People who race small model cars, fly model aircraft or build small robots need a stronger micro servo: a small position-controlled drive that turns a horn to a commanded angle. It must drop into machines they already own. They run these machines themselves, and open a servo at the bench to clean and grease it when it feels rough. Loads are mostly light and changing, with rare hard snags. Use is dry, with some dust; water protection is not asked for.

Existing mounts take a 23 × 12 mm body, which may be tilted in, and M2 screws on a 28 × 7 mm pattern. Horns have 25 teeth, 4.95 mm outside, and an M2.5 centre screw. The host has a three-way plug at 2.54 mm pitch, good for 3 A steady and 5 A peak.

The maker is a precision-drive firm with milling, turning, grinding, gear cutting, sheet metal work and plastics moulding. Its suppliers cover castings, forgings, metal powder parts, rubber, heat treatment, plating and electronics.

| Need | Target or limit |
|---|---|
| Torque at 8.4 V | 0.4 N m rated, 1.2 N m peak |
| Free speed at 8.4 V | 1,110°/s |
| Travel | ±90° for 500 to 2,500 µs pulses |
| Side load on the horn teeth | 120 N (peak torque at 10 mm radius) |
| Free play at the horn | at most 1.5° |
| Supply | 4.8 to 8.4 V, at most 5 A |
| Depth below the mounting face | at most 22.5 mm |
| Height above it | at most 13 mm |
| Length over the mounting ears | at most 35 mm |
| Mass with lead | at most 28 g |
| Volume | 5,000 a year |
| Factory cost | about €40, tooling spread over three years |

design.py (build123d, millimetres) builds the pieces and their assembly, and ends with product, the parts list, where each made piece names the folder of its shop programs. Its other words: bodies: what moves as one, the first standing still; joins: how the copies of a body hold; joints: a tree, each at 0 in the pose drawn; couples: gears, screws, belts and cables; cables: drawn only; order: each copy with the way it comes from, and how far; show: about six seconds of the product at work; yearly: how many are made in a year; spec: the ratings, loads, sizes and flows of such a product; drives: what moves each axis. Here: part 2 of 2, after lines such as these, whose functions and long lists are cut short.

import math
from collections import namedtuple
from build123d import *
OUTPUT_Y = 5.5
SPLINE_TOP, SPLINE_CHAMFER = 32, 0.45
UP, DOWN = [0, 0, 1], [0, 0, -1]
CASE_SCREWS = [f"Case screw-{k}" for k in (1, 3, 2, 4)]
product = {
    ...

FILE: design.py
    "order": [
        {"put": ["Middle case-1"]},
        # The press mandrel keeps the bore of each bush to size
        {"put": ["Lower bush-1", "End bush-1"], "from": UP, "travel": 6},
        {"put": ["Lower output bush-1"], "from": UP, "travel": 8},
        {"group": "motor", "steps": [{"put": ["Motor-1", "Motor shaft-1"]}, {"put": ["Motor pinion-1"], "from": UP, "travel": 4}]},
        {"put": ["@motor"], "from": DOWN, "travel": 16},
        {"put": ["Small screw-1", "Small screw-2"], "from": UP, "travel": 8},
        # Its well centres the first gear until the third pinion's journal has passed through it
        {"put": ["First gear-1"], "from": UP, "travel": 10},
        {"put": ["Second gear-1"], "from": UP, "travel": 10},
        # Both wheels go on degreased seats, and the compound sets while each lies on its shoulder
        {"group": "third", "steps": [{"put": ["Third pinion-1"]}, {"put": ["Third gear-1"], "from": UP, "travel": 6}]},
        # One arm holds the output by its spline and the other the third gear by its upper journal; they go down in mesh
        {"group": "output", "steps": [
            {"put": ["Output shaft-1"]},
            {"put": ["Output gear-1"], "from": DOWN, "travel": 13},
            {"put": ["@third"], "from": [0, -1, 0], "travel": 6},
        ]},
        {"put": ["@output"], "from": UP, "travel": 16},
        {"group": "cover", "steps": [
            {"put": ["Gear cover-1"]},
            {"put": ["Upper bush-1", "End bush-2"], "from": DOWN, "travel": 9},
            {"put": ["Upper output bush-1"], "from": DOWN, "travel": 9},
        ]},
        # Teeth and journals are greased before the cover goes on
        {"put": ["@cover"], "from": UP, "travel": 15},
        # The sensor is turned to the shaft's flat, which is in full view
        {"put": ["Sensor-1", "Sensor shaft-1"], "from": DOWN, "travel": 14},
        {"put": ["Small screw-3", "Small screw-4"], "from": DOWN, "travel": 14},
        {"put": ["Control board-1"], "path": [[0, 0, -3], [0, 15, 0]]},
        {"group": "cup", "steps": [
            {"put": ["Bottom cup-1"]},
            {"put": ["Insulating sheet-1"], "from": UP, "travel": 10},
            # The grommet already sits on the soldered lead when the notch takes it
            {"put": ["Grommet-1"], "from": UP, "travel": 9},
        ]},
        {"put": ["@cup"], "from": DOWN, "travel": 10},
        {"put": CASE_SCREWS, "from": DOWN, "travel": 25},
        # The plug comes crimped on the lead
        {"put": ["Plug-1"], "from": UP, "travel": 10},
    ],
    "show": [
        {"move": {"output": 90}, "seconds": 1.2},
        {"move": {"output": -90}, "seconds": 2},
        {"move": {"output": 45}, "seconds": 1.4},
        {"move": {"output": -20}, "seconds": 0.8},
        {"move": {"output": 0}, "seconds": 0.6},
    ],
    "spec": {
        "grams": 22.6,
        "volts": 8.4,
        # Stall torque, and its side load through a 10 mm horn
        "loads": [{"joint": "output", "newton_metres": 1.2}, {"on": "Output shaft-1", "newtons": 120, "way": [1, 0, 0], "at": [0, OUTPUT_Y, SPLINE_TOP - 1]}],
    },
}
